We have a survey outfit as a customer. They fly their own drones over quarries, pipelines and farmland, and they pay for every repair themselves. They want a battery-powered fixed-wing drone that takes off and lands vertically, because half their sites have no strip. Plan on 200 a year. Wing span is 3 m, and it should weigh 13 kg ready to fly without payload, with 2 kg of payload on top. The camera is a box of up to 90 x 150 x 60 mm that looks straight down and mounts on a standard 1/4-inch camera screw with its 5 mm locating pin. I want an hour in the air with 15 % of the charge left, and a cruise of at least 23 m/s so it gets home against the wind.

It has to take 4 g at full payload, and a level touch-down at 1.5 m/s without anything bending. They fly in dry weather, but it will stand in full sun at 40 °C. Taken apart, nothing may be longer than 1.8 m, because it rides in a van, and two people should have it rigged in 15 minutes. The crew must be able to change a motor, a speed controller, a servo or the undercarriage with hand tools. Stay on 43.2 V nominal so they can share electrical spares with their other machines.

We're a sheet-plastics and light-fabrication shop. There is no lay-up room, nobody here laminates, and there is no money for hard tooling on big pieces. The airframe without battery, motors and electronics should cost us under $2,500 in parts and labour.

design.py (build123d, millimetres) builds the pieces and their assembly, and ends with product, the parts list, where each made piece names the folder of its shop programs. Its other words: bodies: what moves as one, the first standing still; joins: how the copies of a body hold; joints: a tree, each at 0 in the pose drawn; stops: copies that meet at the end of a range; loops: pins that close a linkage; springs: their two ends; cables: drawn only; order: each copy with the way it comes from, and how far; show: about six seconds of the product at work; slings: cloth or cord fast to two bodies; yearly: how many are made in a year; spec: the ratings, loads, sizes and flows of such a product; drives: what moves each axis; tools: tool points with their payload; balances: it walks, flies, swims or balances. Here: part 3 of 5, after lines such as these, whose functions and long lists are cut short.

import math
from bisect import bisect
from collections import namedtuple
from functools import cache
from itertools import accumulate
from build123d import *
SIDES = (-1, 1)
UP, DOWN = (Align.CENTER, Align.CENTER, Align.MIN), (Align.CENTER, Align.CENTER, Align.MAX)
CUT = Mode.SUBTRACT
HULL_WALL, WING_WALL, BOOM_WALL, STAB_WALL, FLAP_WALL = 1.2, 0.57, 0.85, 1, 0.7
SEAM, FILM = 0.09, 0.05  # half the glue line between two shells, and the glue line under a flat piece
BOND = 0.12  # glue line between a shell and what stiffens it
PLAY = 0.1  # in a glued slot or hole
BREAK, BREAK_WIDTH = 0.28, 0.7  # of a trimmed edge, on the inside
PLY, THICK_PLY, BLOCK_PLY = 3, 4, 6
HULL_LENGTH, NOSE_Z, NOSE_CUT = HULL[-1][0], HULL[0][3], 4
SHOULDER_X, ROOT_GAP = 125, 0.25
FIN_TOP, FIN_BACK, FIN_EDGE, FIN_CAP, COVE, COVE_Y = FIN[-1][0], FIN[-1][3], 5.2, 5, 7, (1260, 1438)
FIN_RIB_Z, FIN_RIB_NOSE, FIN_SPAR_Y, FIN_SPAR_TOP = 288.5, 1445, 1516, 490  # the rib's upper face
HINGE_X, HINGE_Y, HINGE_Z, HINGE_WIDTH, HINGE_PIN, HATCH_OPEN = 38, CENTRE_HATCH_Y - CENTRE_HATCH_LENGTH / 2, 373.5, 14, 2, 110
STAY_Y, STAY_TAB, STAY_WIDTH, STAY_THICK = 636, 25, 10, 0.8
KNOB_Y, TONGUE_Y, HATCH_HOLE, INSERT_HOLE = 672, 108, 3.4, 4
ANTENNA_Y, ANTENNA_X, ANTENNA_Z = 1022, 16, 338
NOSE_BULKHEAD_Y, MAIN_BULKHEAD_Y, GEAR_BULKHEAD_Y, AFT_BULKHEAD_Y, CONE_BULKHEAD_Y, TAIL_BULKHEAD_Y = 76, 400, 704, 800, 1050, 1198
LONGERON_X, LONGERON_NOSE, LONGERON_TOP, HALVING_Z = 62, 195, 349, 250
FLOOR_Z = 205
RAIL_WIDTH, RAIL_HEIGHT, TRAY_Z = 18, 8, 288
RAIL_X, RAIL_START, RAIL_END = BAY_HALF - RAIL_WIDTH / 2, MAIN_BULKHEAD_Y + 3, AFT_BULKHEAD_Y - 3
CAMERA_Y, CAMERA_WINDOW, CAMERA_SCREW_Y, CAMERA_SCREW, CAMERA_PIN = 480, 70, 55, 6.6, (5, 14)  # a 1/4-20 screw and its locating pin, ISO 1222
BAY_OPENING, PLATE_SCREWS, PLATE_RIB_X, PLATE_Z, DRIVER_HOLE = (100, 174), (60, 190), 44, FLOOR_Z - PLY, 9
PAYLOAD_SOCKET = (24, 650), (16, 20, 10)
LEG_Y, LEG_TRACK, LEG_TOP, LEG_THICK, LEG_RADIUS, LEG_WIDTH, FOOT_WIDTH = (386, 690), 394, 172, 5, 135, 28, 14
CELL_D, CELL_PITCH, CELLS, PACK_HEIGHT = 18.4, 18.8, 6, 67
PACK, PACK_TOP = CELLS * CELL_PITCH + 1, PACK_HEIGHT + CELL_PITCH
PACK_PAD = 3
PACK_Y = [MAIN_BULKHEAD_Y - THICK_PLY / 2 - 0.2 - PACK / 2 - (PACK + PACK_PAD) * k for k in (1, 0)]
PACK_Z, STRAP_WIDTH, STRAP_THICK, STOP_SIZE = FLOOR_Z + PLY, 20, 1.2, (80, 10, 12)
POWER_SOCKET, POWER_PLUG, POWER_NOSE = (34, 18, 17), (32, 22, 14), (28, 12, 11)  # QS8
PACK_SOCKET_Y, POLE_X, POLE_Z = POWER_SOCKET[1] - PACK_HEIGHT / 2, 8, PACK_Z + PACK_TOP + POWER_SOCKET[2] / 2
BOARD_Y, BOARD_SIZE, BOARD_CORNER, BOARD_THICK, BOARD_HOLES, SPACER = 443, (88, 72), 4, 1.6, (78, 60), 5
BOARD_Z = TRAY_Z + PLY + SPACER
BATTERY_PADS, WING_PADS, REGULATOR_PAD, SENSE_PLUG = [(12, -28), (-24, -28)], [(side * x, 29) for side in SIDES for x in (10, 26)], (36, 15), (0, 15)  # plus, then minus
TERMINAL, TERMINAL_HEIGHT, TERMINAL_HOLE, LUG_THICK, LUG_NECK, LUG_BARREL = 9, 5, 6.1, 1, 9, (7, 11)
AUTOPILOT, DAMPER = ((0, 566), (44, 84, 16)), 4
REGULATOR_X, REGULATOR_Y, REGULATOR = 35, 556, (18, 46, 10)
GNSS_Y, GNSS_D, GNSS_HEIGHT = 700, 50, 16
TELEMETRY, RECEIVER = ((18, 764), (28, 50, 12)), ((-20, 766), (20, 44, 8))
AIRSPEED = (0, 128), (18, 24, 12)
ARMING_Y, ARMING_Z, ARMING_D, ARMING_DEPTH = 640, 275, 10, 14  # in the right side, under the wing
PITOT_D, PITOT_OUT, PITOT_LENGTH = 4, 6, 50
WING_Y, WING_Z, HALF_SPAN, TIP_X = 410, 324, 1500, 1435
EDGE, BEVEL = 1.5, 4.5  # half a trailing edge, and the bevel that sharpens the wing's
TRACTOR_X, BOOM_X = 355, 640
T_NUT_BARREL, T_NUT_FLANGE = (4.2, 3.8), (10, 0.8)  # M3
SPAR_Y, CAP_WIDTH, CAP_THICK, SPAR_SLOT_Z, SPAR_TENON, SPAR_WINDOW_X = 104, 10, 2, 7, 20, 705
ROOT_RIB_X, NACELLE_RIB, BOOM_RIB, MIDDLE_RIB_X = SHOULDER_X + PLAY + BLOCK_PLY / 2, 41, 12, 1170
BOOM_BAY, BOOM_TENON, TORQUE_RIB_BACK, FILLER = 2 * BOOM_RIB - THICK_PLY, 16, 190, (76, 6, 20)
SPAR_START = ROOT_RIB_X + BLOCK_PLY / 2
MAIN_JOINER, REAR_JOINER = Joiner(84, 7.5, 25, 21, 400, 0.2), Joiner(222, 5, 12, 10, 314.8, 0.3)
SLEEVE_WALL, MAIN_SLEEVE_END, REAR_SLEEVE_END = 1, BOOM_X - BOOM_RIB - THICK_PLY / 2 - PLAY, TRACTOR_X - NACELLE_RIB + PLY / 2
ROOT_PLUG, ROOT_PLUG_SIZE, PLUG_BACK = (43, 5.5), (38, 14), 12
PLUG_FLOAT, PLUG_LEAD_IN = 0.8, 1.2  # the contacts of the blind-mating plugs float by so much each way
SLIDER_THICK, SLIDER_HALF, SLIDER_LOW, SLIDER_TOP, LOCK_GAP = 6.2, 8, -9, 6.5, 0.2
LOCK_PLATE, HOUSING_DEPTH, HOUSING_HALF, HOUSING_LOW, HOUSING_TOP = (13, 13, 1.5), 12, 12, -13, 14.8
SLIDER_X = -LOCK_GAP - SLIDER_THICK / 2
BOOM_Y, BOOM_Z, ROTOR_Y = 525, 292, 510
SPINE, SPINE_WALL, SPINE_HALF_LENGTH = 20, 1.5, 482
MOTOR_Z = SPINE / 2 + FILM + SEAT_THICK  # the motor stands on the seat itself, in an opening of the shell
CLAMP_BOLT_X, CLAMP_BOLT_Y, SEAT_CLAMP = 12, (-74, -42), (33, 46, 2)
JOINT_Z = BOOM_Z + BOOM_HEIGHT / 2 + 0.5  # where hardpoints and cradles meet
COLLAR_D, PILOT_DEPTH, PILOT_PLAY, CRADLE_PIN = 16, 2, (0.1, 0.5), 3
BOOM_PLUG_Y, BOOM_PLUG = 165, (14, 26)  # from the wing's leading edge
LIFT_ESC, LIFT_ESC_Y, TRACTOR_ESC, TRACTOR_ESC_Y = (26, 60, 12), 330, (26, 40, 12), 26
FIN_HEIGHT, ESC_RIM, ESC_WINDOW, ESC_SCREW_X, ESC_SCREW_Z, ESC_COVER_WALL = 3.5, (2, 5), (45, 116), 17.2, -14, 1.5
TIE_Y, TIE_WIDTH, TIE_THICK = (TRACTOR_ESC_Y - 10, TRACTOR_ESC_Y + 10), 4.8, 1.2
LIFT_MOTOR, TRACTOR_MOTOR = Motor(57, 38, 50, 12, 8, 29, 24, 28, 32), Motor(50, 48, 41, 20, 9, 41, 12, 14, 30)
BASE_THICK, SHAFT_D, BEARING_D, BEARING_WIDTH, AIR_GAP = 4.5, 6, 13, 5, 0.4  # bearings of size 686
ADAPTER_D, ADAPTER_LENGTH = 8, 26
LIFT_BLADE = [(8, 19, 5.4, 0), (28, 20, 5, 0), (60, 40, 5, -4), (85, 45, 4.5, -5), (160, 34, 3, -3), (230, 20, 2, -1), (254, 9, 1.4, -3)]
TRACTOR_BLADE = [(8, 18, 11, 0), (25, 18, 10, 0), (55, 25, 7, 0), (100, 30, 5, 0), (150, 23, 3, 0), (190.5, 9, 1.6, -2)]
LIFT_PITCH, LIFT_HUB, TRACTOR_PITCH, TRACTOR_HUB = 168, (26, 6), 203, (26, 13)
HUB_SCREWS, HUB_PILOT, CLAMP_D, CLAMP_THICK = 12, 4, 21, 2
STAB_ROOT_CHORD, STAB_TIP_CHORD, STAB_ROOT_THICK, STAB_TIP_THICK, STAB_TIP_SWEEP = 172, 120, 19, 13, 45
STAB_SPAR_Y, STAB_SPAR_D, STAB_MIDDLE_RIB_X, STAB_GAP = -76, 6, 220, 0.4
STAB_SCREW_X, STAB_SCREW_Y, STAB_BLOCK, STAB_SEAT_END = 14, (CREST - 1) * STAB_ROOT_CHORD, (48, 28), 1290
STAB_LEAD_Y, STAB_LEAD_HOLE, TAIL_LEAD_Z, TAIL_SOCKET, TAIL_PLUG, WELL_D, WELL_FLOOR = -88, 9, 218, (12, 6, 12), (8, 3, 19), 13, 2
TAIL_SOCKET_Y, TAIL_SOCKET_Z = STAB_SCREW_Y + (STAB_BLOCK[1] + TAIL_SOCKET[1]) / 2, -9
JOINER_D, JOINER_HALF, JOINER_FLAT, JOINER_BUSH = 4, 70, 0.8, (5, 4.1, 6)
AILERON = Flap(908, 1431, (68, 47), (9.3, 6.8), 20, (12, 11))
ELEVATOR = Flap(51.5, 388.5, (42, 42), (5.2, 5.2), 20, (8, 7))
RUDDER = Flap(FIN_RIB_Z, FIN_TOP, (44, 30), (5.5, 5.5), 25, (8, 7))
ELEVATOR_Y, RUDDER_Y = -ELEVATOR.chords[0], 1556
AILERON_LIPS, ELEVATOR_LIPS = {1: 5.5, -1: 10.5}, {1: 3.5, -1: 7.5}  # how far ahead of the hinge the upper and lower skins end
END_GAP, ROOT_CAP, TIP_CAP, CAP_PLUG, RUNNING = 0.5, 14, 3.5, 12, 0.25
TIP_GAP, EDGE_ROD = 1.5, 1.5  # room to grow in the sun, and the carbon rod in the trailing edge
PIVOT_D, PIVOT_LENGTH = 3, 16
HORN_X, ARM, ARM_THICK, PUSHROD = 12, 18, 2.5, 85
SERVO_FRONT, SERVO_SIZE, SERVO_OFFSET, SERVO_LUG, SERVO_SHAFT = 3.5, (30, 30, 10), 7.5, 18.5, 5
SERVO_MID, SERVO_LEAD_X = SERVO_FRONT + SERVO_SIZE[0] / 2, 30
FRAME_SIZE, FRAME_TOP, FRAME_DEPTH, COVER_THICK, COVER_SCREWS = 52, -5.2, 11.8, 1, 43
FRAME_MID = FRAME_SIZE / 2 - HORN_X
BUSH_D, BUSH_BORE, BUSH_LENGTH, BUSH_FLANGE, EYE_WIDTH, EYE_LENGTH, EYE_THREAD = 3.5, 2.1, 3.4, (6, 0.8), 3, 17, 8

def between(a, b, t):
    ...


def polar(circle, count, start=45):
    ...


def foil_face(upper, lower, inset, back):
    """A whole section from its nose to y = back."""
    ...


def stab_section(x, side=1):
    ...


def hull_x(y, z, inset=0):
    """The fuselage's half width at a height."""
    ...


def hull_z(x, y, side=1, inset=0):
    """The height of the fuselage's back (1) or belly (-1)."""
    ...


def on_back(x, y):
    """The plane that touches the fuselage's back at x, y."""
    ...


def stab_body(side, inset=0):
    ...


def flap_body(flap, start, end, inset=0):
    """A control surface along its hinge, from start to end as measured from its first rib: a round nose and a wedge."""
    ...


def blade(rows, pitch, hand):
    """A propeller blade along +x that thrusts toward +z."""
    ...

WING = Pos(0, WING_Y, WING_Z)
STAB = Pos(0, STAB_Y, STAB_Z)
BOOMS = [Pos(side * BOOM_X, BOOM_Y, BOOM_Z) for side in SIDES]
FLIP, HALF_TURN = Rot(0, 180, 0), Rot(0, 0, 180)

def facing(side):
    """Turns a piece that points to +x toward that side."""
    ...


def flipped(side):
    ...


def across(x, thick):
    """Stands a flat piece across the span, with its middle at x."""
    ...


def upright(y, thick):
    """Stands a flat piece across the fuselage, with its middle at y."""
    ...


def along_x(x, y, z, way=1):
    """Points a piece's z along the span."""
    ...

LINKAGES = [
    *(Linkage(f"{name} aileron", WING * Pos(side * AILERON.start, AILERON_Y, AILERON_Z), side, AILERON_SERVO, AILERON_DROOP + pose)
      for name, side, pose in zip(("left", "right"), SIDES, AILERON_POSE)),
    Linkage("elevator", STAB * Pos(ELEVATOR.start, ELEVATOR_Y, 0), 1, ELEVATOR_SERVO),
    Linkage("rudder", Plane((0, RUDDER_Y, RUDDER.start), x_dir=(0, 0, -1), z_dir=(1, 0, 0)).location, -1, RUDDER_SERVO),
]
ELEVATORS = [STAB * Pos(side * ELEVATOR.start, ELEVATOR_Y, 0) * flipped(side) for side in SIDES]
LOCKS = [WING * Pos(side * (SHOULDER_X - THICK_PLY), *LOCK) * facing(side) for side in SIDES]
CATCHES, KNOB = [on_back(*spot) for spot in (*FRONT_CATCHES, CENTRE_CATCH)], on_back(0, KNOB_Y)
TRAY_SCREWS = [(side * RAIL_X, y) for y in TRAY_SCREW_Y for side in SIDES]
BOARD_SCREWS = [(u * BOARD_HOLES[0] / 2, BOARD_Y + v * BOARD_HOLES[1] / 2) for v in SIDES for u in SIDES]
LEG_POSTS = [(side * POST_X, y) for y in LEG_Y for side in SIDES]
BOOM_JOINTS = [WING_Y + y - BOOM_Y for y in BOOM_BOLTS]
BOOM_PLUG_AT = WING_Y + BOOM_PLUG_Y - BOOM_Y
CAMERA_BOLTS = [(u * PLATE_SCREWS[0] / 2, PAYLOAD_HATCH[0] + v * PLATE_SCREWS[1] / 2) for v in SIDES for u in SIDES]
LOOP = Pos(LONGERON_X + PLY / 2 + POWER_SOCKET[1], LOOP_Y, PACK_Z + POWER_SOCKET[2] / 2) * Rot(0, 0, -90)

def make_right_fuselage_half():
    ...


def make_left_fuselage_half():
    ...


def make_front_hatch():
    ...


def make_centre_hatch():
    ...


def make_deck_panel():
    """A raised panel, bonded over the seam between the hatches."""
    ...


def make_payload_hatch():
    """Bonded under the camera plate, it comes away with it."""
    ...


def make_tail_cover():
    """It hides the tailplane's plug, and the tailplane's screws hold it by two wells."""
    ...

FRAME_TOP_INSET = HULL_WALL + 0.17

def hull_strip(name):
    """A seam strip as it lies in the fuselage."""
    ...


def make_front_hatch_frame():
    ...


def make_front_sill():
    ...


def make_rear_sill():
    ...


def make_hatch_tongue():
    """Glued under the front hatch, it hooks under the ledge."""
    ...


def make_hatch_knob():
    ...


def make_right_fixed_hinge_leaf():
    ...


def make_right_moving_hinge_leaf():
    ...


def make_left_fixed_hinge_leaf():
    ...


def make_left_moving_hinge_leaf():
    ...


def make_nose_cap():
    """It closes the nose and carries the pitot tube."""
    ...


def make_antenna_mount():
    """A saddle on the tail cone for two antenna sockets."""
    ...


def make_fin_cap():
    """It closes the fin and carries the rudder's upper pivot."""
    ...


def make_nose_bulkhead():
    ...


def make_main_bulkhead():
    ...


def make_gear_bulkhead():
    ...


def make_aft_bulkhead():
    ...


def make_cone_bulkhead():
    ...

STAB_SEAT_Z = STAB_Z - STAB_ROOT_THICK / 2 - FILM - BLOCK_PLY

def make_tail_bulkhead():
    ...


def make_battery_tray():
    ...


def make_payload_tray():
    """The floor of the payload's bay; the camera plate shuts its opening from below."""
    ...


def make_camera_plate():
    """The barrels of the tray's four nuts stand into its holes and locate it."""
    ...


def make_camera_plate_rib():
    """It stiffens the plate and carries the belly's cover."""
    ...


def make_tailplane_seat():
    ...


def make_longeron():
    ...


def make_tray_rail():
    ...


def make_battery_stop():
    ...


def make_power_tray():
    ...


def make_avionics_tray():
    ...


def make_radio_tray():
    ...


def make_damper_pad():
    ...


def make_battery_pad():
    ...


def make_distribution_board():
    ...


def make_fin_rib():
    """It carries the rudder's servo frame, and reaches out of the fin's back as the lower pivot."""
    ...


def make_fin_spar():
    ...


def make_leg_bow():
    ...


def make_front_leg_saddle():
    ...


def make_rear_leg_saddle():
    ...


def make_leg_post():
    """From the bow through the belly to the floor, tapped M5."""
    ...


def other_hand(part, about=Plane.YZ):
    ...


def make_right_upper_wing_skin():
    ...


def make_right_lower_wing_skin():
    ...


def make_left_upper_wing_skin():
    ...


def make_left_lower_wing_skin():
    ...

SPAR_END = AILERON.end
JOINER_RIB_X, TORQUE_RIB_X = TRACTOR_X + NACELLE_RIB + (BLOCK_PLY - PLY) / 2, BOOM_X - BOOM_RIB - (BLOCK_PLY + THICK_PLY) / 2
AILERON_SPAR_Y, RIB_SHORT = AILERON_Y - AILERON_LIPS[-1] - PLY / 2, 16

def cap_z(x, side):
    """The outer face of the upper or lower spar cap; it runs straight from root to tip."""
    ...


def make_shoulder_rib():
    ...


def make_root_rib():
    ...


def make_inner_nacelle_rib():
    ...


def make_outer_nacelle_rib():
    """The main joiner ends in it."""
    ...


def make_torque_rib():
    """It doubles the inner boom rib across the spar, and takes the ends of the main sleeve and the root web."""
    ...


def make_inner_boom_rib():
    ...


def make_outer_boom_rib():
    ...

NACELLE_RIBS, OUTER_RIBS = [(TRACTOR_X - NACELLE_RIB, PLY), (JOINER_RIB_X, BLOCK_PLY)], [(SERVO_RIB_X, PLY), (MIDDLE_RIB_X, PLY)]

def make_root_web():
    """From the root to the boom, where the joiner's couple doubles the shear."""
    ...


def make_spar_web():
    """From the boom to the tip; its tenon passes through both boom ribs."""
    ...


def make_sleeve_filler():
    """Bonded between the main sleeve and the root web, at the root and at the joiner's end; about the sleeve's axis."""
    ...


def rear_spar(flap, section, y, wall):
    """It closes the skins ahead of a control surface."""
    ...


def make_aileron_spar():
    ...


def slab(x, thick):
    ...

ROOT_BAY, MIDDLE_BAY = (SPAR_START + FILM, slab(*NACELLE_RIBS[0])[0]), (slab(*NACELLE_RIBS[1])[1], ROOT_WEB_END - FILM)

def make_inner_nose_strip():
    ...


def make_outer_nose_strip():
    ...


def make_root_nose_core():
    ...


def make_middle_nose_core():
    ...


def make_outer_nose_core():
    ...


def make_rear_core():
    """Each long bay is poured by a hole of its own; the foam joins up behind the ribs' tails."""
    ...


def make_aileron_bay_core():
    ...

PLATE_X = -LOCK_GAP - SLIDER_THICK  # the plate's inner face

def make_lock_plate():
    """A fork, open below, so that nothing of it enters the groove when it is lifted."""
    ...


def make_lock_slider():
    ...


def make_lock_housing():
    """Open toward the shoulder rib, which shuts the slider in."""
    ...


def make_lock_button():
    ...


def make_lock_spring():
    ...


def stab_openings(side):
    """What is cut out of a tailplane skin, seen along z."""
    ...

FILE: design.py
def stab_skin(side):
    with BuildPart() as skin:
        add(stab_body(side))
        add(stab_body(side, STAB_WALL), mode=CUT)
        split(bisect_by=Plane.XY.offset(side * SEAM), keep=Keep.TOP if side > 0 else Keep.BOTTOM)
        extrude(stab_openings(side), amount=STAB_ROOT_THICK, both=True, mode=CUT)
        for way in SIDES:
            lip = Pos(way * (ELEVATOR.start + ELEVATOR.end) / 2, ELEVATOR_Y - ELEVATOR_LIPS[side])
            add(stab_body(side, STAB_WALL - BREAK) & lip * Box(ELEVATOR.end - ELEVATOR.start, 2 * BREAK_WIDTH, 2 * STAB_ROOT_THICK, mode=Mode.PRIVATE), mode=CUT)
    return skin.part


def make_upper_tailplane_skin():
    return stab_skin(1)


def make_lower_tailplane_skin():
    return stab_skin(-1)


# What follows lies inside the tailplane

ELEVATOR_SPAR_Y = ELEVATOR_Y - ELEVATOR_LIPS[-1] - PLY / 2


def stab_rib(x, back, holes=()):
    section = stab_section(x + PLY / 2)
    with BuildPart() as rib:
        with BuildSketch():
            add(foil_face(section, section, STAB_WALL + BOND, back))
            for y, d in [(STAB_SPAR_Y, STAB_SPAR_D + PLAY), *holes]:
                with Locations((y, 0)):
                    Circle(d / 2, mode=CUT)
        extrude(amount=PLY)
    return rib.part


def make_tailplane_root_rib():
    return stab_rib(ELEVATOR.start - PLY / 2, -14, [(ELEVATOR_Y, JOINER_BUSH[0] + PLAY), (STAB_LEAD_Y, STAB_LEAD_HOLE)])


def make_tailplane_middle_rib():
    return stab_rib(STAB_MIDDLE_RIB_X, ELEVATOR_SPAR_Y - PLY / 2)


def make_tailplane_tip_rib():
    return stab_rib(ELEVATOR.end + PLY / 2, -14, [(ELEVATOR_Y, PIVOT_D + PLAY)])


def make_elevator_spar():
    return rear_spar(ELEVATOR, stab_section, ELEVATOR_SPAR_Y, STAB_WALL)


def make_tailplane_block():
    """Bonded between the skins; it holds the inserts for the tailplane's screws."""
    section = stab_section(0)
    with BuildPart() as block:
        with BuildSketch(Plane.YZ):
            add(foil_face(section, section, STAB_WALL + PLAY, STAB_SCREW_Y + STAB_BLOCK[1] / 2))
            with Locations((STAB_SCREW_Y - STAB_BLOCK[1] / 2, 0)):
                Rectangle(100, 30, align=(Align.MAX, Align.CENTER), mode=CUT)
        extrude(amount=STAB_BLOCK[0] / 2, both=True)
        with Locations([(side * STAB_SCREW_X, STAB_SCREW_Y, 0) for side in SIDES]):
            Cylinder(2.5, 30, mode=CUT)
        with Locations((0, STAB_SCREW_Y, 0)):
            Box(12, STAB_BLOCK[1] - 10, 30, mode=CUT)
    return block.part


def make_elevator_joiner():
    """It turns in the root ribs' bushes; a flat at each end drives an elevator half."""
    with BuildPart() as joiner:
        with BuildSketch(Plane.YZ):
            Circle(JOINER_D / 2)
        extrude(amount=JOINER_HALF, both=True)
        with Locations([(side * (ELEVATOR.start + JOINER_HALF + 2) / 2, JOINER_D - JOINER_FLAT, 0) for side in SIDES]):
            Box(JOINER_HALF - ELEVATOR.start, JOINER_D, JOINER_D, mode=CUT)
    return joiner.part


# ---------------------------------------------------------------- control surfaces and linkages

def skin_span(flap):
    return ROOT_CAP + SEAM, flap.end - flap.start - TIP_CAP - SEAM


@cache
def flap_skin(flap):
    start, end = skin_span(flap)
    with BuildPart() as skin:
        add(flap_body(flap, start, end))
        add(flap_body(flap, start - 1, end + 1, FLAP_WALL), mode=CUT)
        split(bisect_by=Plane.XY.offset(SEAM))
    return skin.part


def make_aileron_skin_a():
    return flap_skin(AILERON)


def make_aileron_skin_b():
    return other_hand(flap_skin(AILERON), Plane.XY)


def make_elevator_skin():
    return flap_skin(ELEVATOR)


def make_left_rudder_skin():
    return flap_skin(RUDDER)


def make_right_rudder_skin():
    return other_hand(flap_skin(RUDDER), Plane.XY)


def root_cap(flap, horn=0, keyed=False):
    """The end of a surface at its first rib. horn: the side of z that its horn stands on. keyed: it takes the elevator joiner, not a pivot pin."""
    with BuildPart() as cap:
        add(flap_body(flap, END_GAP, ROOT_CAP))
        add(flap_body(flap, ROOT_CAP - 1, ROOT_CAP + CAP_PLUG, FLAP_WALL + 0.15))
        if horn:
            with BuildSketch(Plane.YZ.offset(HORN_X)):
                Polygon((-2.8, horn * ARM), (2.8, horn * ARM), (12, 0), (-3.5, 0), align=None)
                with Locations((0, horn * ARM)):
                    Circle(2.9)
                    Circle(1.1, mode=CUT)
            extrude(amount=ARM_THICK / 2, both=True)
        with BuildSketch(Plane.YZ):
            Circle((JOINER_D + PLAY) / 2 if keyed else (PIVOT_D + RUNNING) / 2)
        extrude(amount=JOINER_HALF - flap.start + 0.5 if keyed else PIVOT_LENGTH, mode=CUT)
        if keyed:
            with Locations((1.5, JOINER_D / 2 - JOINER_FLAT + PLAY / 2, 0)):
                Box(JOINER_HALF - flap.start, 1.5, JOINER_D, align=(Align.MIN, Align.MIN, Align.CENTER))
        if flap is RUDDER:  # its foot slants down toward the tail cone
            with BuildSketch():
                Polygon((1, 6.5), (1, flap.chords[0] - 2), (-16, 6.5), align=None)
            extrude(amount=EDGE, both=True)
    return cap.part


def tip_cap(flap):
    length = flap.end - flap.start
    with BuildPart() as cap:
        add(flap_body(flap, length - TIP_CAP, length - TIP_GAP))
        add(flap_body(flap, length - TIP_CAP - CAP_PLUG, length - TIP_CAP + 1, FLAP_WALL + 0.15))
        if flap is RUDDER:  # it rises behind the pivot to the fin's full height
            add(flap_body(flap, length - TIP_GAP - 1, length + FIN_CAP - 0.5, 0.2) & Pos(length, 6.5, 0) * Box(20, 50, 20, align=(Align.CENTER, Align.MIN, Align.CENTER), mode=Mode.PRIVATE))
        with BuildSketch(Plane.YZ.offset(length)):
            Circle((PIVOT_D + RUNNING) / 2)
        extrude(amount=-PIVOT_LENGTH + 2, mode=CUT)
    return cap.part


def stiffener_span(flap):
    """Between the plugs of the caps."""
    start, end = ROOT_CAP + CAP_PLUG + 1, flap.end - flap.start - TIP_CAP - CAP_PLUG - 1
    return start, start + math.floor(end - start)


def stiffener_length(flap):
    start, end = stiffener_span(flap)
    return end - start


def stiffener_place(flap, edge):
    """Of the tube in a surface's nose (-1) or the rod in its trailing edge (1). Each lies behind the seam there and is bonded to both skins."""
    def centre(x):
        t = x / (flap.end - flap.start)
        return Vector(x, between(*flap.chords, t) - EDGE - 2 * PLAY if edge > 0 else flap.tube[0] / 2 + FLAP_WALL + FILM - between(*flap.radii, t), 0)

    start, end = (centre(x) for x in stiffener_span(flap))
    return Plane(start, x_dir=(0, 0, 1), z_dir=end - start).location


def nose_tubes(flap, places):
    return copies(tube(*flap.tube, stiffener_length(flap)), [place * stiffener_place(flap, -1) for place in places])


def edge_rods(flap, places):
    return copies(rod(EDGE_ROD, stiffener_length(flap), UP), [place * stiffener_place(flap, 1) for place in places])


def make_right_aileron_horn():
    return root_cap(AILERON, horn=-1)


def make_left_aileron_horn():
    return other_hand(root_cap(AILERON, horn=-1))


def make_aileron_tip():
    return tip_cap(AILERON)


def make_elevator_horn():
    return root_cap(ELEVATOR, horn=-1, keyed=True)


def make_elevator_root():
    return root_cap(ELEVATOR, keyed=True)


def make_elevator_tip():
    return tip_cap(ELEVATOR)


def make_rudder_horn():
    return root_cap(RUDDER, horn=1)


def make_rudder_tip():
    return tip_cap(RUDDER)


LUG_SCREWS = [(SERVO_MID, SERVO_OFFSET + side * SERVO_LUG) for side in SIDES]
FRAME_SCREWS = [(FRAME_MID + u * COVER_SCREWS / 2, SERVO_OFFSET + v * COVER_SCREWS / 2) for u in SIDES for v in SIDES]


@cache
def servo_frame():
    """Bonded to a rib, in a window of the skin."""
    with BuildPart() as frame:
        with BuildSketch(Plane.XY.offset(FRAME_TOP)):
            with Locations((FRAME_MID, SERVO_OFFSET)):
                RectangleRounded(FRAME_SIZE, FRAME_SIZE, 2)
        extrude(amount=FRAME_DEPTH)
        with Locations((SERVO_MID, SERVO_OFFSET, FRAME_TOP)):
            Box(SERVO_SIZE[0] + 0.4, SERVO_SIZE[1] + 0.4, SERVO_SIZE[2] + 0.4, align=UP, mode=CUT)
            Box(10, 2 * SERVO_LUG + 7, 1 - FRAME_TOP, align=UP, mode=CUT)
        with Locations((-2, 0, FRAME_TOP)):  # room for the arm
            Box(12, 21, FRAME_DEPTH, align=UP, mode=CUT)
        with Locations((SERVO_LEAD_X - 2, SERVO_OFFSET + FRAME_SIZE / 2, FRAME_TOP)):  # way for the lead
            Box(4, 24, 2 - FRAME_TOP, align=UP, mode=CUT)
        with Locations([(*spot, FRAME_TOP) for spot in LUG_SCREWS + FRAME_SCREWS]):
            Cylinder(0.85, FRAME_DEPTH, align=UP, mode=CUT)
    return frame.part


def make_right_servo_frame():
    return servo_frame()


def make_left_servo_frame():
    return other_hand(servo_frame())


def make_servo_cover():
    with BuildPart() as cover:
        with BuildSketch():
            with Locations((FRAME_MID, SERVO_OFFSET)):
                RectangleRounded(FRAME_SIZE, FRAME_SIZE, 2)
            RectangleRounded(ARM_THICK + 1.5, 21, 1, mode=CUT)
            with Locations(FRAME_SCREWS):
                Circle(1.25, mode=CUT)
        extrude(amount=COVER_THICK)
    return cover.part


def make_link_bush():
    """A screw clamps it to the arm or horn, and a rod end turns on it."""
    with BuildPart() as bush:
        Cylinder(BUSH_D / 2, BUSH_LENGTH, align=UP)
        with Locations((0, 0, BUSH_LENGTH)):
            Cylinder(BUSH_FLANGE[0] / 2, BUSH_FLANGE[1], align=UP)
        Cylinder(BUSH_BORE / 2, 20, mode=CUT)
    return bush.part


# ---------------------------------------------------------------- bought: carbon

def tube(d, bore, length):
    with BuildPart() as part:
        with BuildSketch():
            Circle(d / 2)
            Circle(bore / 2, mode=CUT)
        extrude(amount=length)
    return part.part


def sleeve(joiner, length):
    return tube(joiner.d + 2 * SLEEVE_WALL, joiner.d + joiner.play, length)


MAIN_SLEEVE_LENGTH, REAR_SLEEVE_LENGTH = (end - SHOULDER_X - PLAY for end in (MAIN_SLEEVE_END, REAR_SLEEVE_END))
CAP_LENGTH = SPAR_END - SPAR_START - 1
STAB_SPAR_HALF = ELEVATOR.end + PLY


def make_spar_cap():
    with BuildPart() as cap:
        Box(CAP_LENGTH, CAP_WIDTH, CAP_THICK)
    return cap.part


def make_boom_spine():
    """Drilled in a jig for the cradles' pins and the plug's peg."""
    with BuildPart() as spine:
        Box(SPINE, 2 * SPINE_HALF_LENGTH, SPINE)
        Box(SPINE - 2 * SPINE_WALL, 2 * SPINE_HALF_LENGTH, SPINE - 2 * SPINE_WALL, mode=CUT)
        with Locations([(0, y) for y in BOOM_JOINTS]):
            Cylinder((CRADLE_PIN + PLAY) / 2, SPINE, rotation=(0, 90, 0), mode=CUT)
        with Locations((0, BOOM_PLUG_AT)):
            Cylinder((CRADLE_PIN + PLAY) / 2, SPINE, align=UP, mode=CUT)
    return spine.part


# ---------------------------------------------------------------- bought: motors and propellers, with z along the shaft from the base

def bearing_heights(motor):
    return 2.5, motor.foot + motor.stack + 2 - BEARING_WIDTH


def motor_stator(motor):
    """Base with bearing tube, and the toothed stack on it."""
    pitch = math.pi * motor.stator / motor.teeth
    with BuildPart() as stator:
        Cylinder(motor.base / 2, BASE_THICK, align=UP)
        chamfer(stator.edges().filter_by(GeomType.CIRCLE).sort_by(Axis.Z)[0], 0.8)
        Cylinder(9, motor.foot + motor.stack + 2, align=UP)
        with BuildSketch(Plane.XY.offset(motor.foot)):
            Circle(motor.stator / 2)
            Circle(motor.stator / 2 - 1.2, mode=CUT)
            with PolarLocations(motor.stator / 2, motor.teeth, 180 / motor.teeth):
                Rectangle(4, 0.2 * pitch, mode=CUT)
            with PolarLocations(motor.stator / 2 - 5, motor.teeth):
                Rectangle(9, 0.34 * pitch)
            Circle(motor.stator / 2 - 8.5)
        extrude(amount=motor.stack)
        Cylinder(SHAFT_D / 2 + 2, motor.length, align=UP, mode=CUT)
        Cylinder(BEARING_D / 2, bearing_heights(motor)[0] + BEARING_WIDTH, align=UP, mode=CUT)
        with Locations((0, 0, bearing_heights(motor)[1])):
            Cylinder(BEARING_D / 2, motor.length, align=UP, mode=CUT)
        with Locations(polar(motor.circle, 4)):
            Cylinder(1.5, BASE_THICK, align=UP, mode=CUT)
    return stator.part


def motor_winding(motor):
    """A coil round each tooth, joined by the ring of their ends."""
    pitch = math.pi * motor.stator / motor.teeth
    with BuildPart() as winding:
        with Locations((0, 0, motor.foot + motor.stack / 2)):
            with PolarLocations(motor.stator / 2 - 4.8, motor.teeth):
                Box(6.4, 0.56 * pitch, motor.stack + 4.4)
                Box(6.4, 0.34 * pitch, motor.stack, mode=CUT)
        with BuildSketch(Plane.XY.offset(motor.foot - 2.6)):
            Circle(motor.stator / 2 - 4)
            Circle(motor.stator / 2 - 6, mode=CUT)
        extrude(amount=1)
    return winding.part

def motor_bell(motor):
    """Can with magnets, spoked front, hub, and shaft with its clip."""
    inner, front = motor.stator / 2 + AIR_GAP, motor.foot + motor.stack + 3
    with BuildPart() as bell:
        with BuildSketch(Plane.XZ):
            r, low = motor.can / 2, BASE_THICK + 1
            Polygon((0, 1.5), (4, 1.5), (4, 2.4), (SHAFT_D / 2 - 0.02, 2.4), (SHAFT_D / 2 - 0.02, front - 0.9), (4, front - 0.9), (4, front), (inner + 1.6, front),
                    (inner + 1.6, low), (r, low), (r, front + 1), (r - 2, front + 3), (13, motor.length - 3), (13, motor.length), (0, motor.length), align=None)
        revolve(axis=Axis.Z)
        with BuildSketch(Plane.XY.offset(motor.foot)):
            with PolarLocations(inner + 0.95, motor.magnets):
                Rectangle(1.9, 1.5 * math.pi * inner / motor.magnets)
        extrude(amount=motor.stack)
        with BuildSketch(Plane.XY.offset(front)):
            with PolarLocations((14 + inner) / 2, 6, 30):
                SlotOverall(14, inner - 16, rotation=90)
        extrude(amount=motor.length, mode=CUT)
    return bell.part


def make_lift_bell():
    with BuildPart() as bell:
        add(motor_bell(LIFT_MOTOR))
        with Locations((0, 0, LIFT_MOTOR.length)):
            Cylinder(HUB_PILOT / 2 - 0.02, 4, align=UP)
            with Locations(polar(HUB_SCREWS, 2, 0)):
                Cylinder(1.5, 5.5, align=DOWN, mode=CUT)
    return bell.part


def make_tractor_bell():
    with BuildPart() as bell:
        add(motor_bell(TRACTOR_MOTOR))
        with Locations((0, 0, TRACTOR_MOTOR.length)):
            Cylinder(ADAPTER_D / 2, ADAPTER_LENGTH, align=UP)
        chamfer(bell.edges().filter_by(GeomType.CIRCLE).sort_by(Axis.Z)[-1], 1)
    return bell.part


def make_motor_bearing():
    with BuildPart() as bearing:
        add(tube(BEARING_D, SHAFT_D, BEARING_WIDTH))
        with Locations((0, 0, 0), (0, 0, BEARING_WIDTH - 0.4)):  # the shields lie sunk between the rings
            add(tube(11.2, 8.2, 0.4), mode=CUT)
    return bearing.part


def propeller(rows, pitch, hand, hub, holes):
    with BuildPart() as prop:
        Cylinder(hub[0] / 2, hub[1], align=UP)
        with Locations((0, 0, hub[1] / 2)):
            with PolarLocations(0, 2):
                add(blade(rows, pitch, hand))
        for x, d in holes:
            with Locations((x, 0)):
                Cylinder(d / 2, 40, mode=CUT)
    return prop.part


def make_lift_propeller(hand):
    return propeller(LIFT_BLADE, LIFT_PITCH, hand, LIFT_HUB, [(0, HUB_PILOT), *((side * HUB_SCREWS / 2, 3.2) for side in SIDES)])


def make_tractor_propeller():
    return propeller(TRACTOR_BLADE, TRACTOR_PITCH, 1, TRACTOR_HUB, [(0, ADAPTER_D + PLAY)])


# ---------------------------------------------------------------- bought: servos and links

def make_servo_case():
    with BuildPart() as case:
        with Locations((SERVO_MID, SERVO_OFFSET, 0)):
            Box(*SERVO_SIZE)
            fillet(case.edges().filter_by(Axis.X), 1.5)
            Box(8, 2 * SERVO_LUG + 5.6, 2)
        with BuildSketch(Plane.YZ.offset(SERVO_FRONT)):
            Circle(4.2)
        extrude(amount=-1.7)
        with BuildSketch(Plane.YZ):
            Circle(SERVO_SHAFT / 2 + 0.03)
        extrude(amount=10.2, mode=CUT)
        with Locations(LUG_SCREWS):
            Cylinder(1.2, 2, mode=CUT)
    return case.part


def make_servo_output():
    """The shaft with its arm."""
    with BuildPart() as output:
        with BuildSketch(Plane.YZ):
            Circle(4)
            Polygon((-2.7, -ARM), (2.7, -ARM), (3.9, 0), (-3.9, 0), align=None)
            with Locations((0, -ARM)):
                Circle(2.8)
                Circle(1.05, mode=CUT)
        extrude(amount=ARM_THICK / 2, both=True)
        with BuildSketch(Plane.YZ.offset(-ARM_THICK)):
            Circle(SERVO_SHAFT / 2)
        extrude(amount=10 + ARM_THICK)
    return output.part


def make_rod_end():
    """Its eye lies along x, its tapped shank along y."""
    with BuildPart() as end:
        with BuildSketch(Plane.YZ):
            Circle(3.4)
            with Locations((4, 0)):
                Rectangle(6, 3.6)
            Circle(BUSH_D / 2 + 0.04, mode=CUT)
        extrude(amount=EYE_WIDTH / 2, both=True)
        with BuildSketch(Plane.XZ.offset(-6.5)):
            Circle(2.2)
        extrude(amount=6.5 - EYE_LENGTH)
        with BuildSketch(Plane.XZ.offset(-EYE_LENGTH)):
            Circle(1)
        extrude(amount=EYE_THREAD + 1, mode=CUT)
    return end.part


ROD_LENGTH = PUSHROD - 2 * (EYE_LENGTH - EYE_THREAD)


# ---------------------------------------------------------------- bought: electrics

def module(size, radius=2, ports=0):
    """A cased module on z = 0, with so many sockets in each end."""
    with BuildPart() as case:
        Box(*size, align=UP)
        fillet(case.edges().filter_by(Axis.Z), radius)
        chamfer(case.edges().group_by(Axis.Z)[-1], 0.8)
        if ports:
            with Locations((0, 0, size[2] / 2)):
                with GridLocations((size[0] - 6) / ports, size[1], ports, 2):
                    Box((size[0] - 6) / ports - 1.5, 1, 4, mode=CUT)
    return case.part


def controller(size, rim=(0, 0)):
    """A speed controller, with the fins of its heat sink toward +z. rim: what they leave free at its sides and ends."""
    width, length, height = size
    with BuildPart() as case:
        Box(width, length, height - FIN_HEIGHT, align=UP)
        Box(width - 2 * rim[0], length - 2 * rim[1], height, align=UP)
        fillet(case.edges().filter_by(Axis.Z).group_by(Axis.Z)[0], 2)
        with Locations((0, 0, height)):
            with GridLocations(3.2, 0, 6 if rim[0] else 7, 1):
                Box(1.8, length, FIN_HEIGHT, align=DOWN, mode=CUT)
    return case.part


def make_controller_tie():
    width, _, height = TRACTOR_ESC
    with BuildPart() as tie:
        with BuildSketch(Plane.XZ):
            with Locations((0, (PLY - height) / 2)):
                RectangleRounded(width + 2 * TIE_THICK, height + PLY + 2 * TIE_THICK, TIE_THICK)
                Rectangle(width, height + PLY, mode=CUT)
        extrude(amount=TIE_WIDTH / 2, both=True)
    return tie.part


def make_satellite_receiver():
    with BuildPart() as puck:
        Cylinder(GNSS_D / 2, GNSS_HEIGHT, align=UP)
        fillet(puck.edges().filter_by(GeomType.CIRCLE).sort_by(Axis.Z)[-1], 5)
    return puck.part


def make_arming_button():
    with BuildPart() as button:
        Cylinder(ARMING_D / 2, ARMING_DEPTH, align=DOWN)
        Cylinder(ARMING_D / 2 + 2, 1.2, align=UP)
        Cylinder(3.5, 3, align=UP)
    return button.part


def make_power_socket():
    """Its mouth lies at y = 0 and looks along +y."""
    with BuildPart() as socket:
        Box(*POWER_SOCKET, align=(Align.CENTER, Align.MAX, Align.CENTER))
        Box(POWER_NOSE[0], 2 * POWER_NOSE[1] + 1, POWER_NOSE[2], mode=CUT)
    return socket.part


def make_power_plug():
    with BuildPart() as plug:
        Box(*POWER_PLUG, align=(Align.CENTER, Align.MIN, Align.CENTER))
        chamfer(plug.edges().filter_by(Axis.Y), 1.2)
        Box(*POWER_NOSE[:2], POWER_NOSE[2] + 0.03, align=(Align.CENTER, Align.MAX, Align.CENTER))
        chamfer(plug.edges().group_by(Axis.Y)[0], 0.8)
    return plug.part


def make_battery_pack():
    """42 cells in holders, with a socket on top that looks aft."""
    with BuildPart() as pack:
        with GridLocations(CELL_PITCH, CELL_PITCH, CELLS, CELLS):
            Cylinder(CELL_D / 2, PACK_HEIGHT, align=UP)
        with BuildSketch(Plane.XY, Plane.XY.offset(PACK_HEIGHT - 7)):
            RectangleRounded(PACK, PACK, CELL_PITCH / 2)
        extrude(amount=7)
        with Locations((0, 0, PACK_HEIGHT + CELL_PITCH / 2)):
            with GridLocations(CELL_PITCH, 0, CELLS, 1):
                Cylinder(CELL_D / 2, PACK_HEIGHT, rotation=(90, 0, 0))
            with GridLocations(0, PACK_HEIGHT - 7, 1, 2):
                Box(PACK, 7, CELL_PITCH)
        with Locations((0, PACK_SOCKET_Y, POLE_Z - PACK_Z)):
            add(make_power_socket())
    return pack.part


def make_board_terminal():
    """Tapped M4; z = 0 is the board's upper face."""
    with BuildPart() as terminal:
        Box(TERMINAL, TERMINAL, TERMINAL_HEIGHT, align=UP)
        Cylinder((TERMINAL_HOLE - PLAY) / 2, BOARD_THICK + 0.5, align=DOWN)
        Cylinder(2, 20, mode=CUT)
    return terminal.part


def lug(angled):
    """A crimped ring lug whose barrel lies ahead of its eye, or stands there."""
    d, length = LUG_BARREL
    with BuildPart() as part:
        with BuildSketch():
            with Locations((0, -LUG_NECK / 2)):
                SlotCenterToCenter(LUG_NECK, TERMINAL, rotation=90)
            Circle(2.15, mode=CUT)
        extrude(amount=LUG_THICK)
        with Locations((0, -LUG_NECK, 0) if angled else (0, -LUG_NECK, d / 2)):
            Cylinder(d / 2, length, rotation=(0 if angled else 90, 0, 0), align=UP)
    return part.part


def make_tail_socket():
    """Its mouth lies at z = 0, flush with the tailplane's underside."""
    with BuildPart() as socket:
        with BuildSketch():
            RectangleRounded(*TAIL_SOCKET[:2], 1.6)
        extrude(amount=TAIL_SOCKET[2])
        Box(*TAIL_PLUG[:2], 7.5, align=UP, mode=CUT)
    return socket.part


def make_tail_plug():
    with BuildPart() as plug:
        with Locations((0, 0, 7)):
            Box(TAIL_PLUG[0], TAIL_PLUG[1] + 0.03, TAIL_PLUG[2], align=DOWN)
        chamfer(plug.edges().group_by(Axis.Z)[-1], 0.5)
    return plug.part


def make_battery_strap():
    with BuildPart() as strap:
        with BuildSketch(Plane.XZ):
            with Locations((0, (PACK_TOP - PLY) / 2)):
                RectangleRounded(PACK + 2 * STRAP_THICK, PACK_TOP + PLY + 2 * STRAP_THICK, STRAP_THICK)
                Rectangle(PACK, PACK_TOP + PLY, mode=CUT)
        extrude(amount=STRAP_WIDTH / 2, both=True)
    return strap.part


def make_hatch_stay():
    """Webbing, bonded round the rear sleeve and under the centre hatch. It lies folded, and is taut when the hatch is open."""
    centre, r = Vector(WING_Y + REAR_JOINER.y, WING_Z + REAR_JOINER.z), REAR_JOINER.d / 2 + SLEEVE_WALL + FILM
    tab = [Vector(y, hull_z(STAY_WIDTH / 2, y, 1, HULL_WALL) - STAY_THICK / 2 - FILM) for y in (STAY_Y, STAY_Y + STAY_TAB)]
    start, pivot = centre + Vector(0, r + STAY_THICK / 2), Vector(HINGE_Y, HINGE_Z)
    fold = STAY_Y + 2.5 - (pivot + (tab[0] - pivot).rotate(Axis.Z, HATCH_OPEN) - start).length / 2
    with BuildPart() as stay:
        with BuildSketch(Plane.YZ):
            with BuildLine():
                FilletPolyline(start, (fold + 30, 350), (fold, 350), (fold, 362), (STAY_Y - 30, 362), *tab, radius=5)
            trace(line_width=STAY_THICK)
            with Locations(centre):
                Circle(r + STAY_THICK)
                Circle(r, mode=CUT)
        extrude(amount=STAY_WIDTH / 2, both=True, dir=(1, 0, 0))
    return stay.part


def root_connector(rib, nose):
    """Potted in a rib, with z = 0 on the rib's outer face. nose: how far it stands out, or is hollow if negative."""
    width, height = ROOT_PLUG_SIZE
    with BuildPart() as body:
        with BuildSketch():
            RectangleRounded(width, height, 2)
        extrude(amount=-rib - PLUG_BACK)
        with Locations((0, 0, -rib)):
            Box(width + 8, height + 2, 1.5, align=DOWN)
        with BuildSketch():
            grow = 2 * PLUG_FLOAT * (nose < 0)
            Trapezoid(width - 6 + 1.25 * grow, height - 6 + grow, 78)
        extrude(amount=nose, mode=Mode.ADD if nose > 0 else CUT)
        if nose > 0:
            chamfer(body.edges().group_by(Axis.Z)[-1], PLUG_LEAD_IN)
    return body.part


SOCKET_Z = JOINT_Z + 0.5


def make_boom_socket():
    with BuildPart() as socket:
        with BuildSketch():
            RectangleRounded(BOOM_BAY, BOOM_PLUG[1] + 4, 2)
        extrude(amount=18)
        with BuildSketch():
            Trapezoid(BOOM_PLUG[1] - 4 + 2.5 * PLUG_FLOAT, BOOM_PLUG[0] - 4 + 2 * PLUG_FLOAT, 78, rotation=90)
        extrude(amount=7.5, mode=CUT)
    return socket.part


def make_boom_plug():
    with BuildPart() as plug:
        with BuildSketch(Plane.XY.offset(SPINE / 2)):
            RectangleRounded(*BOOM_PLUG, 2)
        extrude(amount=JOINT_Z - BOOM_Z - SPINE / 2)
        with BuildSketch(Plane.XY.offset(JOINT_Z - BOOM_Z)):
            Trapezoid(BOOM_PLUG[1] - 4, BOOM_PLUG[0] - 4, 78, rotation=90)
        extrude(amount=7.5)
        chamfer(plug.edges().group_by(Axis.Z)[-1], PLUG_LEAD_IN)
        with Locations((0, 0, SPINE / 2)):
            Cylinder(CRADLE_PIN / 2, 2, align=DOWN)
    return plug.part


def make_antenna_socket():
    """An SMA bulkhead socket under its cap, which an aerial replaces for flight."""
    with BuildPart() as socket:
        Cylinder(4.5, 7, align=UP)
        fillet(socket.edges().filter_by(GeomType.CIRCLE).sort_by(Axis.Z)[-1], 1.5)
        Cylinder(3.15, 16, align=DOWN)
    return socket.part


# ---------------------------------------------------------------- bought: hardware

def screw(d, length, head, height, drive="socket", dome=False, point=False):
    """Its head stands on z = 0, its shank points to -z."""
    r, top = d / 2, head / 2
    tip = [(0, -length), (0.2, -length), (r, 0.8 * d - length)] if point else [(0, -length), (0.76 * r, -length), (r, 0.12 * d - length)]
    crown = [(top, 0.2 * height), (0.85 * top, 0.6 * height), (0.5 * top, height)] if dome else [(top, 0.9 * height), (0.91 * top, height)]
    with BuildPart() as part:
        with BuildSketch(Plane.XZ):
            Polygon(*tip, (r, 0), (top, 0), *crown, (0, height), align=None)
        revolve(axis=Axis.Z)
        with BuildSketch(Plane.XY.offset(height)):
            if drive == "socket":
                RegularPolygon((0.3 if dome else 0.4) * d, 6, major_radius=False)
            else:
                Rectangle(0.9 * d, 0.22 * d)
                Rectangle(0.22 * d, 0.9 * d)
        extrude(amount=-0.55 * height, mode=CUT)
    return part.part


def nut(d, flats, height, collar=0):
    with BuildPart() as part:
        with BuildSketch():
            RegularPolygon(flats / 2, 6, major_radius=False)
        extrude(amount=height)
        if collar:
            with Locations((0, 0, height)):
                Cone(0.47 * flats, 0.4 * flats, collar, align=UP)
        Cylinder(d / 2, height + collar, align=UP, mode=CUT)
    return part.part


def make_t_nut():
    """Its flange stands on z = 0."""
    with BuildPart() as part:
        Cylinder(T_NUT_FLANGE[0] / 2, T_NUT_FLANGE[1], align=UP)
        Cylinder(T_NUT_BARREL[0] / 2, T_NUT_BARREL[1], align=DOWN)
        Cylinder(1.5, 20, mode=CUT)
    return part.part


def insert(d, length):
    with BuildPart() as part:
        Cylinder(d / 2 + 0.5, length, align=DOWN)
        Cylinder(d / 2, length, align=DOWN, mode=CUT)
    return part.part


def rod(d, length, align):
    with BuildPart() as part:
        Cylinder(d / 2, length, align=align)
        chamfer(part.edges().filter_by(GeomType.CIRCLE), d / 10)
    return part.part


# ---------------------------------------------------------------- assembly

def copies(piece, places):
    return [place * piece for place in places]


def ribs(*stations, thick=PLY, on=WING):
    return [on * across(side * x, thick) for side in SIDES for x in stations]


def spars(y, on=WING, thick=PLY):
    return [on * Pos(0, y, 0) * facing(side) * upright(0, thick) for side in SIDES]


def spanwise(joiner, x):
    """On a joiner's axis, pointing outboard from x on each side."""
    return [WING * along_x(side * x, joiner.y, joiner.z, side) for side in SIDES]


def on_each(places, spots, turn=Location()):
    return [place * Pos(*spot) * turn for place in places for spot in spots]


def cap_place(side, level):
    middle, slope = (SPAR_START + SPAR_END) / 2, (cap_z(SPAR_END, level) - cap_z(SPAR_START, level)) / (SPAR_END - SPAR_START)
    return WING * Pos(0, SPAR_Y, 0) * facing(side) * Pos(middle, 0, cap_z(middle, level) - level * CAP_THICK / 2) * Rot(0, -math.degrees(math.atan(slope)), 0)


def pivot_pins(hinge, hand, flap):
    """Flush with the far face of the first and of the last rib."""
    return [hinge * along_x(-hand * PLY, 0, 0, hand), hinge * along_x(hand * (flap.end - flap.start + PLY), 0, 0, -hand)]


def on_pivots(x, way=1):
    return [pivot * along_x(link.hand * x, 0, 0, way * link.hand) for link in LINKAGES for pivot in link.pivots]


def servo_screws(spots, z):
    return [link.frame * Pos(link.hand * x, y, z) * FLIP for link in LINKAGES for x, y in spots]


AILERONS = [link.flap * flipped(link.hand) for link in LINKAGES[:2]]
RUDDER_PLACE = LINKAGES[3].flap * FLIP
NOSE = Plane((0, NOSE_CUT - SEAM, NOSE_Z), x_dir=(1, 0, 0), z_dir=(0, -1, 0)).location
ALONG_FIN, DECK_Z, PAD_Z = Rot(0, 0, 90), TRAY_Z + PLY, BOARD_Z + BOARD_THICK
LUG_Z, CLAMP_UNDERSIDE = PAD_Z + TERMINAL_HEIGHT, -MOTOR_Z - SPINE / 2 - SEAT_CLAMP[2]
BATTERY_TERMINALS, WING_TERMINALS = ([Pos(x, BOARD_Y + y, LUG_Z) for x, y in pads] for pads in (BATTERY_PADS, WING_PADS))
LIFT_CONTROLLERS = on_each(BOOMS, [(0, end * LIFT_ESC_Y) for end in SIDES])
FILLER_X = ROOT_BAY[0] + FILLER[0] / 2, slab(*NACELLE_RIBS[1])[0] - FILLER[0] / 2
TAIL_PLUG_PLACE = STAB * Pos(0, TAIL_SOCKET_Y, TAIL_SOCKET_Z)
ROD_ENDS = [link.rod * end for link in LINKAGES for end in (Location(), Pos(0, PUSHROD, 0) * HALF_TURN)]
PIVOT_PINS = [*(pin for link in LINKAGES[:2] for pin in pivot_pins(link.hinge, link.hand, AILERON)),
              *(pivot_pins(place, 1, ELEVATOR)[1] for place in ELEVATORS), *pivot_pins(LINKAGES[3].hinge, -1, RUDDER)]

if __name__ == "__main__":
    assembly = Compound(children=[
        make_left_fuselage_half(),  # Left fuselage half-1
        make_right_fuselage_half(),  # Right fuselage half-1
        NOSE * make_nose_cap(),  # Nose cap-1
        NOSE * Pos(0, 0, NOSE_CUT + PITOT_OUT - PITOT_LENGTH) * tube(PITOT_D, PITOT_D / 2, PITOT_LENGTH),  # Pitot tube-1
        Pos(0, 0, FIN_TOP + SEAM) * ALONG_FIN * make_fin_cap(),  # Fin cap-1
        make_front_hatch(),  # Front hatch-1
        make_centre_hatch(),  # Centre hatch-1
        make_front_hatch_frame(),  # Front hatch frame-1
        make_front_sill(),  # Front sill-1
        make_rear_sill(),  # Rear sill-1
        on_back(0, TONGUE_Y).offset(-HULL_WALL - 0.28).location * make_hatch_tongue(),  # Hatch tongue-1
        KNOB.offset(FILM).location * make_hatch_knob(),  # Hatch knob-1
        make_hatch_stay(),  # Hatch stay-1
        make_left_fixed_hinge_leaf(),  # Left fixed hinge leaf-1
        make_right_fixed_hinge_leaf(),  # Right fixed hinge leaf-1
        make_left_moving_hinge_leaf(),  # Left moving hinge leaf-1
        make_right_moving_hinge_leaf(),  # Right moving hinge leaf-1
        *copies(rod(HINGE_PIN, HINGE_WIDTH, UP), [along_x(side * HINGE_X - HINGE_WIDTH / 2, HINGE_Y, HINGE_Z) for side in SIDES]),  # Hinge pin
        *copies(insert(3, 3), [catch.offset(-FRAME_TOP_INSET - 0.15).location for catch in CATCHES]),  # Hatch insert
        *copies(screw(3, 6, 5.7, 1.65, dome=True), [catch.location for catch in CATCHES]),  # Hatch screw
        make_antenna_mount(),  # Antenna mount-1
        make_deck_panel(),  # Deck panel-1
        *copies(make_antenna_socket(), [Pos(side * ANTENNA_X, ANTENNA_Y, ANTENNA_Z) for side in SIDES]),  # Antenna socket
        hull_strip("Nose"),  # Nose strip-1
        hull_strip("Deck"),  # Deck strip-1
        hull_strip("Back"),  # Back strip-1
        hull_strip("Front keel"),  # Front keel strip-1
        hull_strip("Rear keel"),  # Rear keel strip-1
        hull_strip("Tail keel"),  # Tail keel strip-1
        make_tail_cover(),  # Tail cover-1

        upright(NOSE_BULKHEAD_Y, THICK_PLY) * make_nose_bulkhead(),  # Nose bulkhead-1
        upright(MAIN_BULKHEAD_Y, THICK_PLY) * make_main_bulkhead(),  # Main bulkhead-1
        upright(GEAR_BULKHEAD_Y, THICK_PLY) * make_gear_bulkhead(),  # Gear bulkhead-1
        upright(AFT_BULKHEAD_Y, THICK_PLY) * make_aft_bulkhead(),  # Aft bulkhead-1
        upright(CONE_BULKHEAD_Y, THICK_PLY) * make_cone_bulkhead(),  # Cone bulkhead-1
        upright(TAIL_BULKHEAD_Y, THICK_PLY) * make_tail_bulkhead(),  # Tail bulkhead-1
        Pos(0, 0, FLOOR_Z) * make_battery_tray(),  # Battery tray-1
        Pos(0, 0, FLOOR_Z) * make_payload_tray(),  # Payload tray-1
        *copies(make_t_nut(), [Pos(*spot, PACK_Z) for spot in CAMERA_BOLTS]),  # Tray nut
        Pos(0, 0, PLATE_Z) * make_camera_plate(),  # Camera plate-1
        *copies(make_camera_plate_rib(), ribs(PLATE_RIB_X, on=Location())),  # Camera plate rib
        Pos(0, CAMERA_Y + CAMERA_SCREW_Y + CAMERA_PIN[1], PLATE_Z) * rod(CAMERA_PIN[0], 8, UP),  # Camera pin-1
        make_payload_hatch(),  # Payload hatch-1
        *copies(tube(7, 3.2, 0.5), [Pos(*spot, PLATE_Z) * FLIP for spot in CAMERA_BOLTS]),  # Plate washer
        *copies(screw(3, 8, 5.5, 3), [Pos(*spot, PLATE_Z - 0.5) * FLIP for spot in CAMERA_BOLTS]),  # Plate screw
        Pos(*PAYLOAD_SOCKET[0], PACK_Z) * module(PAYLOAD_SOCKET[1], ports=1),  # Payload socket-1
        Pos(0, 0, STAB_SEAT_Z) * make_tailplane_seat(),  # Tailplane seat-1
        *copies(make_longeron(), ribs(LONGERON_X, on=Location())),  # Longeron
        *copies(make_tray_rail(), [Pos(side * RAIL_X, 0, TRAY_Z) for side in SIDES]),  # Tray rail
        Pos(0, PACK_Y[0] - (PACK + STOP_SIZE[1]) / 2 - 0.2, PACK_Z) * make_battery_stop(),  # Battery stop-1
        Pos(0, 0, TRAY_Z) * make_power_tray(),  # Power tray-1
        Pos(0, 0, TRAY_Z) * make_avionics_tray(),  # Avionics tray-1
        Pos(0, 0, TRAY_Z) * make_radio_tray(),  # Radio tray-1
        *copies(screw(2.9, 9.5, 5.5, 2.4, "cross", True, True), [Pos(*spot, DECK_Z) for spot in TRAY_SCREWS]),  # Tray screw
        Pos(0, 0, FIN_RIB_Z - PLY) * ALONG_FIN * make_fin_rib(),  # Fin rib-1
        upright(FIN_SPAR_Y, PLY) * make_fin_spar(),  # Fin spar-1
        *copies(make_shoulder_rib(), ribs(SHOULDER_X - THICK_PLY / 2, thick=THICK_PLY)),  # Shoulder rib
        spanwise(MAIN_JOINER, -SHOULDER_X)[1] * sleeve(MAIN_JOINER, 2 * SHOULDER_X),  # Main centre sleeve-1
        spanwise(REAR_JOINER, -SHOULDER_X)[1] * sleeve(REAR_JOINER, 2 * SHOULDER_X),  # Rear centre sleeve-1
        spanwise(MAIN_JOINER, -MAIN_JOINER.reach)[1] * tube(MAIN_JOINER.d, MAIN_JOINER.bore, 2 * MAIN_JOINER.reach),  # Main joiner-1
        spanwise(REAR_JOINER, -REAR_JOINER.reach)[1] * tube(REAR_JOINER.d, REAR_JOINER.bore, 2 * REAR_JOINER.reach),  # Rear joiner-1
        *copies(make_lock_housing(), LOCKS),  # Lock housing
        *copies(make_lock_slider(), LOCKS),  # Lock slider
        *copies(make_lock_plate(), [lock * Plane.YZ.offset(PLATE_X).location for lock in LOCKS]),  # Lock plate
        *copies(make_lock_spring(), on_each(LOCKS, [(SLIDER_X, 0, SLIDER_TOP)])),  # Lock spring
        *copies(make_lock_button(), on_each(LOCKS, [(SLIDER_X, 0, HOUSING_LOW)])),  # Lock button
        *copies(root_connector(THICK_PLY, -7.5), [WING * along_x(side * SHOULDER_X, *ROOT_PLUG, side) for side in SIDES]),  # Root socket

        make_front_leg_saddle(),  # Front leg saddle-1
        make_rear_leg_saddle(),  # Rear leg saddle-1
        *copies(make_leg_bow(), [Pos(0, y, 0) for y in LEG_Y]),  # Leg bow
        *copies(make_leg_post(), [Pos(*spot, LEG_TOP) for spot in LEG_POSTS]),  # Leg post
        *copies(screw(5, 16, 9.5, 2.75, dome=True), [Pos(*spot, LEG_TOP - LEG_THICK) * FLIP for spot in LEG_POSTS]),  # Leg screw

        *copies(make_battery_pack(), [Pos(0, y, PACK_Z) for y in PACK_Y]),  # Battery pack
        Pos(0, 0, PACK_Z + PACK_HEIGHT / 2) * upright(sum(PACK_Y) / 2, PACK_PAD) * make_battery_pad(),  # Battery pad-1
        *copies(make_battery_strap(), [Pos(0, y, PACK_Z) for y in PACK_Y]),  # Battery strap
        *copies(make_power_plug(), [Pos(0, y + PACK_SOCKET_Y, POLE_Z) for y in PACK_Y]),  # Battery plug
        LOOP * make_power_socket(),  # Arming socket-1
        LOOP * make_power_plug(),  # Arming plug-1
        Pos(0, BOARD_Y, BOARD_Z) * make_distribution_board(),  # Distribution board-1
        *copies(make_board_terminal(), on_each(BATTERY_TERMINALS + WING_TERMINALS, [(0, 0, -TERMINAL_HEIGHT)])),  # Board terminal
        *copies(lug(angled=False), BATTERY_TERMINALS),  # Battery lug
        *copies(lug(angled=True), WING_TERMINALS),  # Wing lug
        *copies(screw(4, 8, 7.6, 2.2, dome=True), on_each(BATTERY_TERMINALS + WING_TERMINALS, [(0, 0, LUG_THICK)])),  # Terminal screw
        *copies(tube(6, 3.2, SPACER), [Pos(*spot, DECK_Z) for spot in BOARD_SCREWS]),  # Board spacer
        *copies(screw(3, 16, 5.5, 3), [Pos(*spot, BOARD_Z + BOARD_THICK) for spot in BOARD_SCREWS]),  # Board screw
        *copies(nut(3, 5.5, 2.4, 1.6), [Pos(*spot, TRAY_Z) * FLIP for spot in BOARD_SCREWS]),  # Board nut
        Pos(*AUTOPILOT[0], DECK_Z) * make_damper_pad(),  # Damper pad-1
        Pos(*AUTOPILOT[0], DECK_Z + DAMPER) * module(AUTOPILOT[1], 5, 5),  # Flight controller-1
        Pos(-REGULATOR_X, REGULATOR_Y, DECK_Z) * controller(REGULATOR),  # Servo regulator-1
        Pos(REGULATOR_X, REGULATOR_Y, DECK_Z) * module(REGULATOR, ports=1),  # Avionics regulator-1
        Pos(0, GNSS_Y, DECK_Z) * make_satellite_receiver(),  # Satellite receiver-1
        Pos(*TELEMETRY[0], DECK_Z) * module(TELEMETRY[1], ports=1),  # Telemetry radio-1
        Pos(*RECEIVER[0], DECK_Z) * module(RECEIVER[1], ports=1),  # Control receiver-1
        along_x(hull_x(ARMING_Y, ARMING_Z) + 2 * BOND, ARMING_Y, ARMING_Z) * make_arming_button(),  # Arming button-1
        Pos(*AIRSPEED[0], PACK_Z) * module(AIRSPEED[1], ports=1),  # Airspeed sensor-1

        WING * make_left_upper_wing_skin(),  # Left upper wing skin-1
        WING * make_left_lower_wing_skin(),  # Left lower wing skin-1
        WING * make_right_upper_wing_skin(),  # Right upper wing skin-1
        WING * make_right_lower_wing_skin(),  # Right lower wing skin-1
        WING * other_hand(make_inner_nose_strip()),  # Left inner nose strip-1
        WING * make_inner_nose_strip(),  # Right inner nose strip-1
        WING * other_hand(make_outer_nose_strip()),  # Left outer nose strip-1
        WING * make_outer_nose_strip(),  # Right outer nose strip-1
        WING * other_hand(make_root_nose_core()),  # Left root nose core-1
        WING * make_root_nose_core(),  # Right root nose core-1
        WING * other_hand(make_middle_nose_core()),  # Left middle nose core-1
        WING * make_middle_nose_core(),  # Right middle nose core-1
        WING * other_hand(make_outer_nose_core()),  # Left outer nose core-1
        WING * make_outer_nose_core(),  # Right outer nose core-1
        WING * other_hand(make_rear_core()),  # Left rear core-1
        WING * make_rear_core(),  # Right rear core-1
        WING * other_hand(make_aileron_bay_core()),  # Left aileron bay core-1
        WING * make_aileron_bay_core(),  # Right aileron bay core-1
        *copies(make_root_web(), spars(SPAR_Y, thick=BLOCK_PLY)),  # Root web
        *copies(make_sleeve_filler(), [WING * Pos(side * x, MAIN_JOINER.y, MAIN_JOINER.z) for side in SIDES for x in FILLER_X]),  # Sleeve filler
        *copies(make_spar_web(), spars(SPAR_Y)),  # Spar web
        *copies(make_spar_cap(), [cap_place(side, level) for side in SIDES for level in SIDES]),  # Spar cap
        *copies(make_aileron_spar(), spars(AILERON_SPAR_Y)),  # Aileron spar
        *copies(make_root_rib(), ribs(ROOT_RIB_X, thick=BLOCK_PLY)),  # Root rib
        *copies(make_inner_nacelle_rib(), ribs(TRACTOR_X - NACELLE_RIB)),  # Inner nacelle rib
        *copies(make_outer_nacelle_rib(), ribs(JOINER_RIB_X, thick=BLOCK_PLY)),  # Outer nacelle rib
        *copies(make_torque_rib(), ribs(TORQUE_RIB_X, thick=BLOCK_PLY)),  # Torque rib

        *copies(make_inner_boom_rib(), ribs(BOOM_X - BOOM_RIB, thick=THICK_PLY)),  # Inner boom rib
        *copies(make_outer_boom_rib(), ribs(BOOM_X + BOOM_RIB, thick=THICK_PLY)),  # Outer boom rib
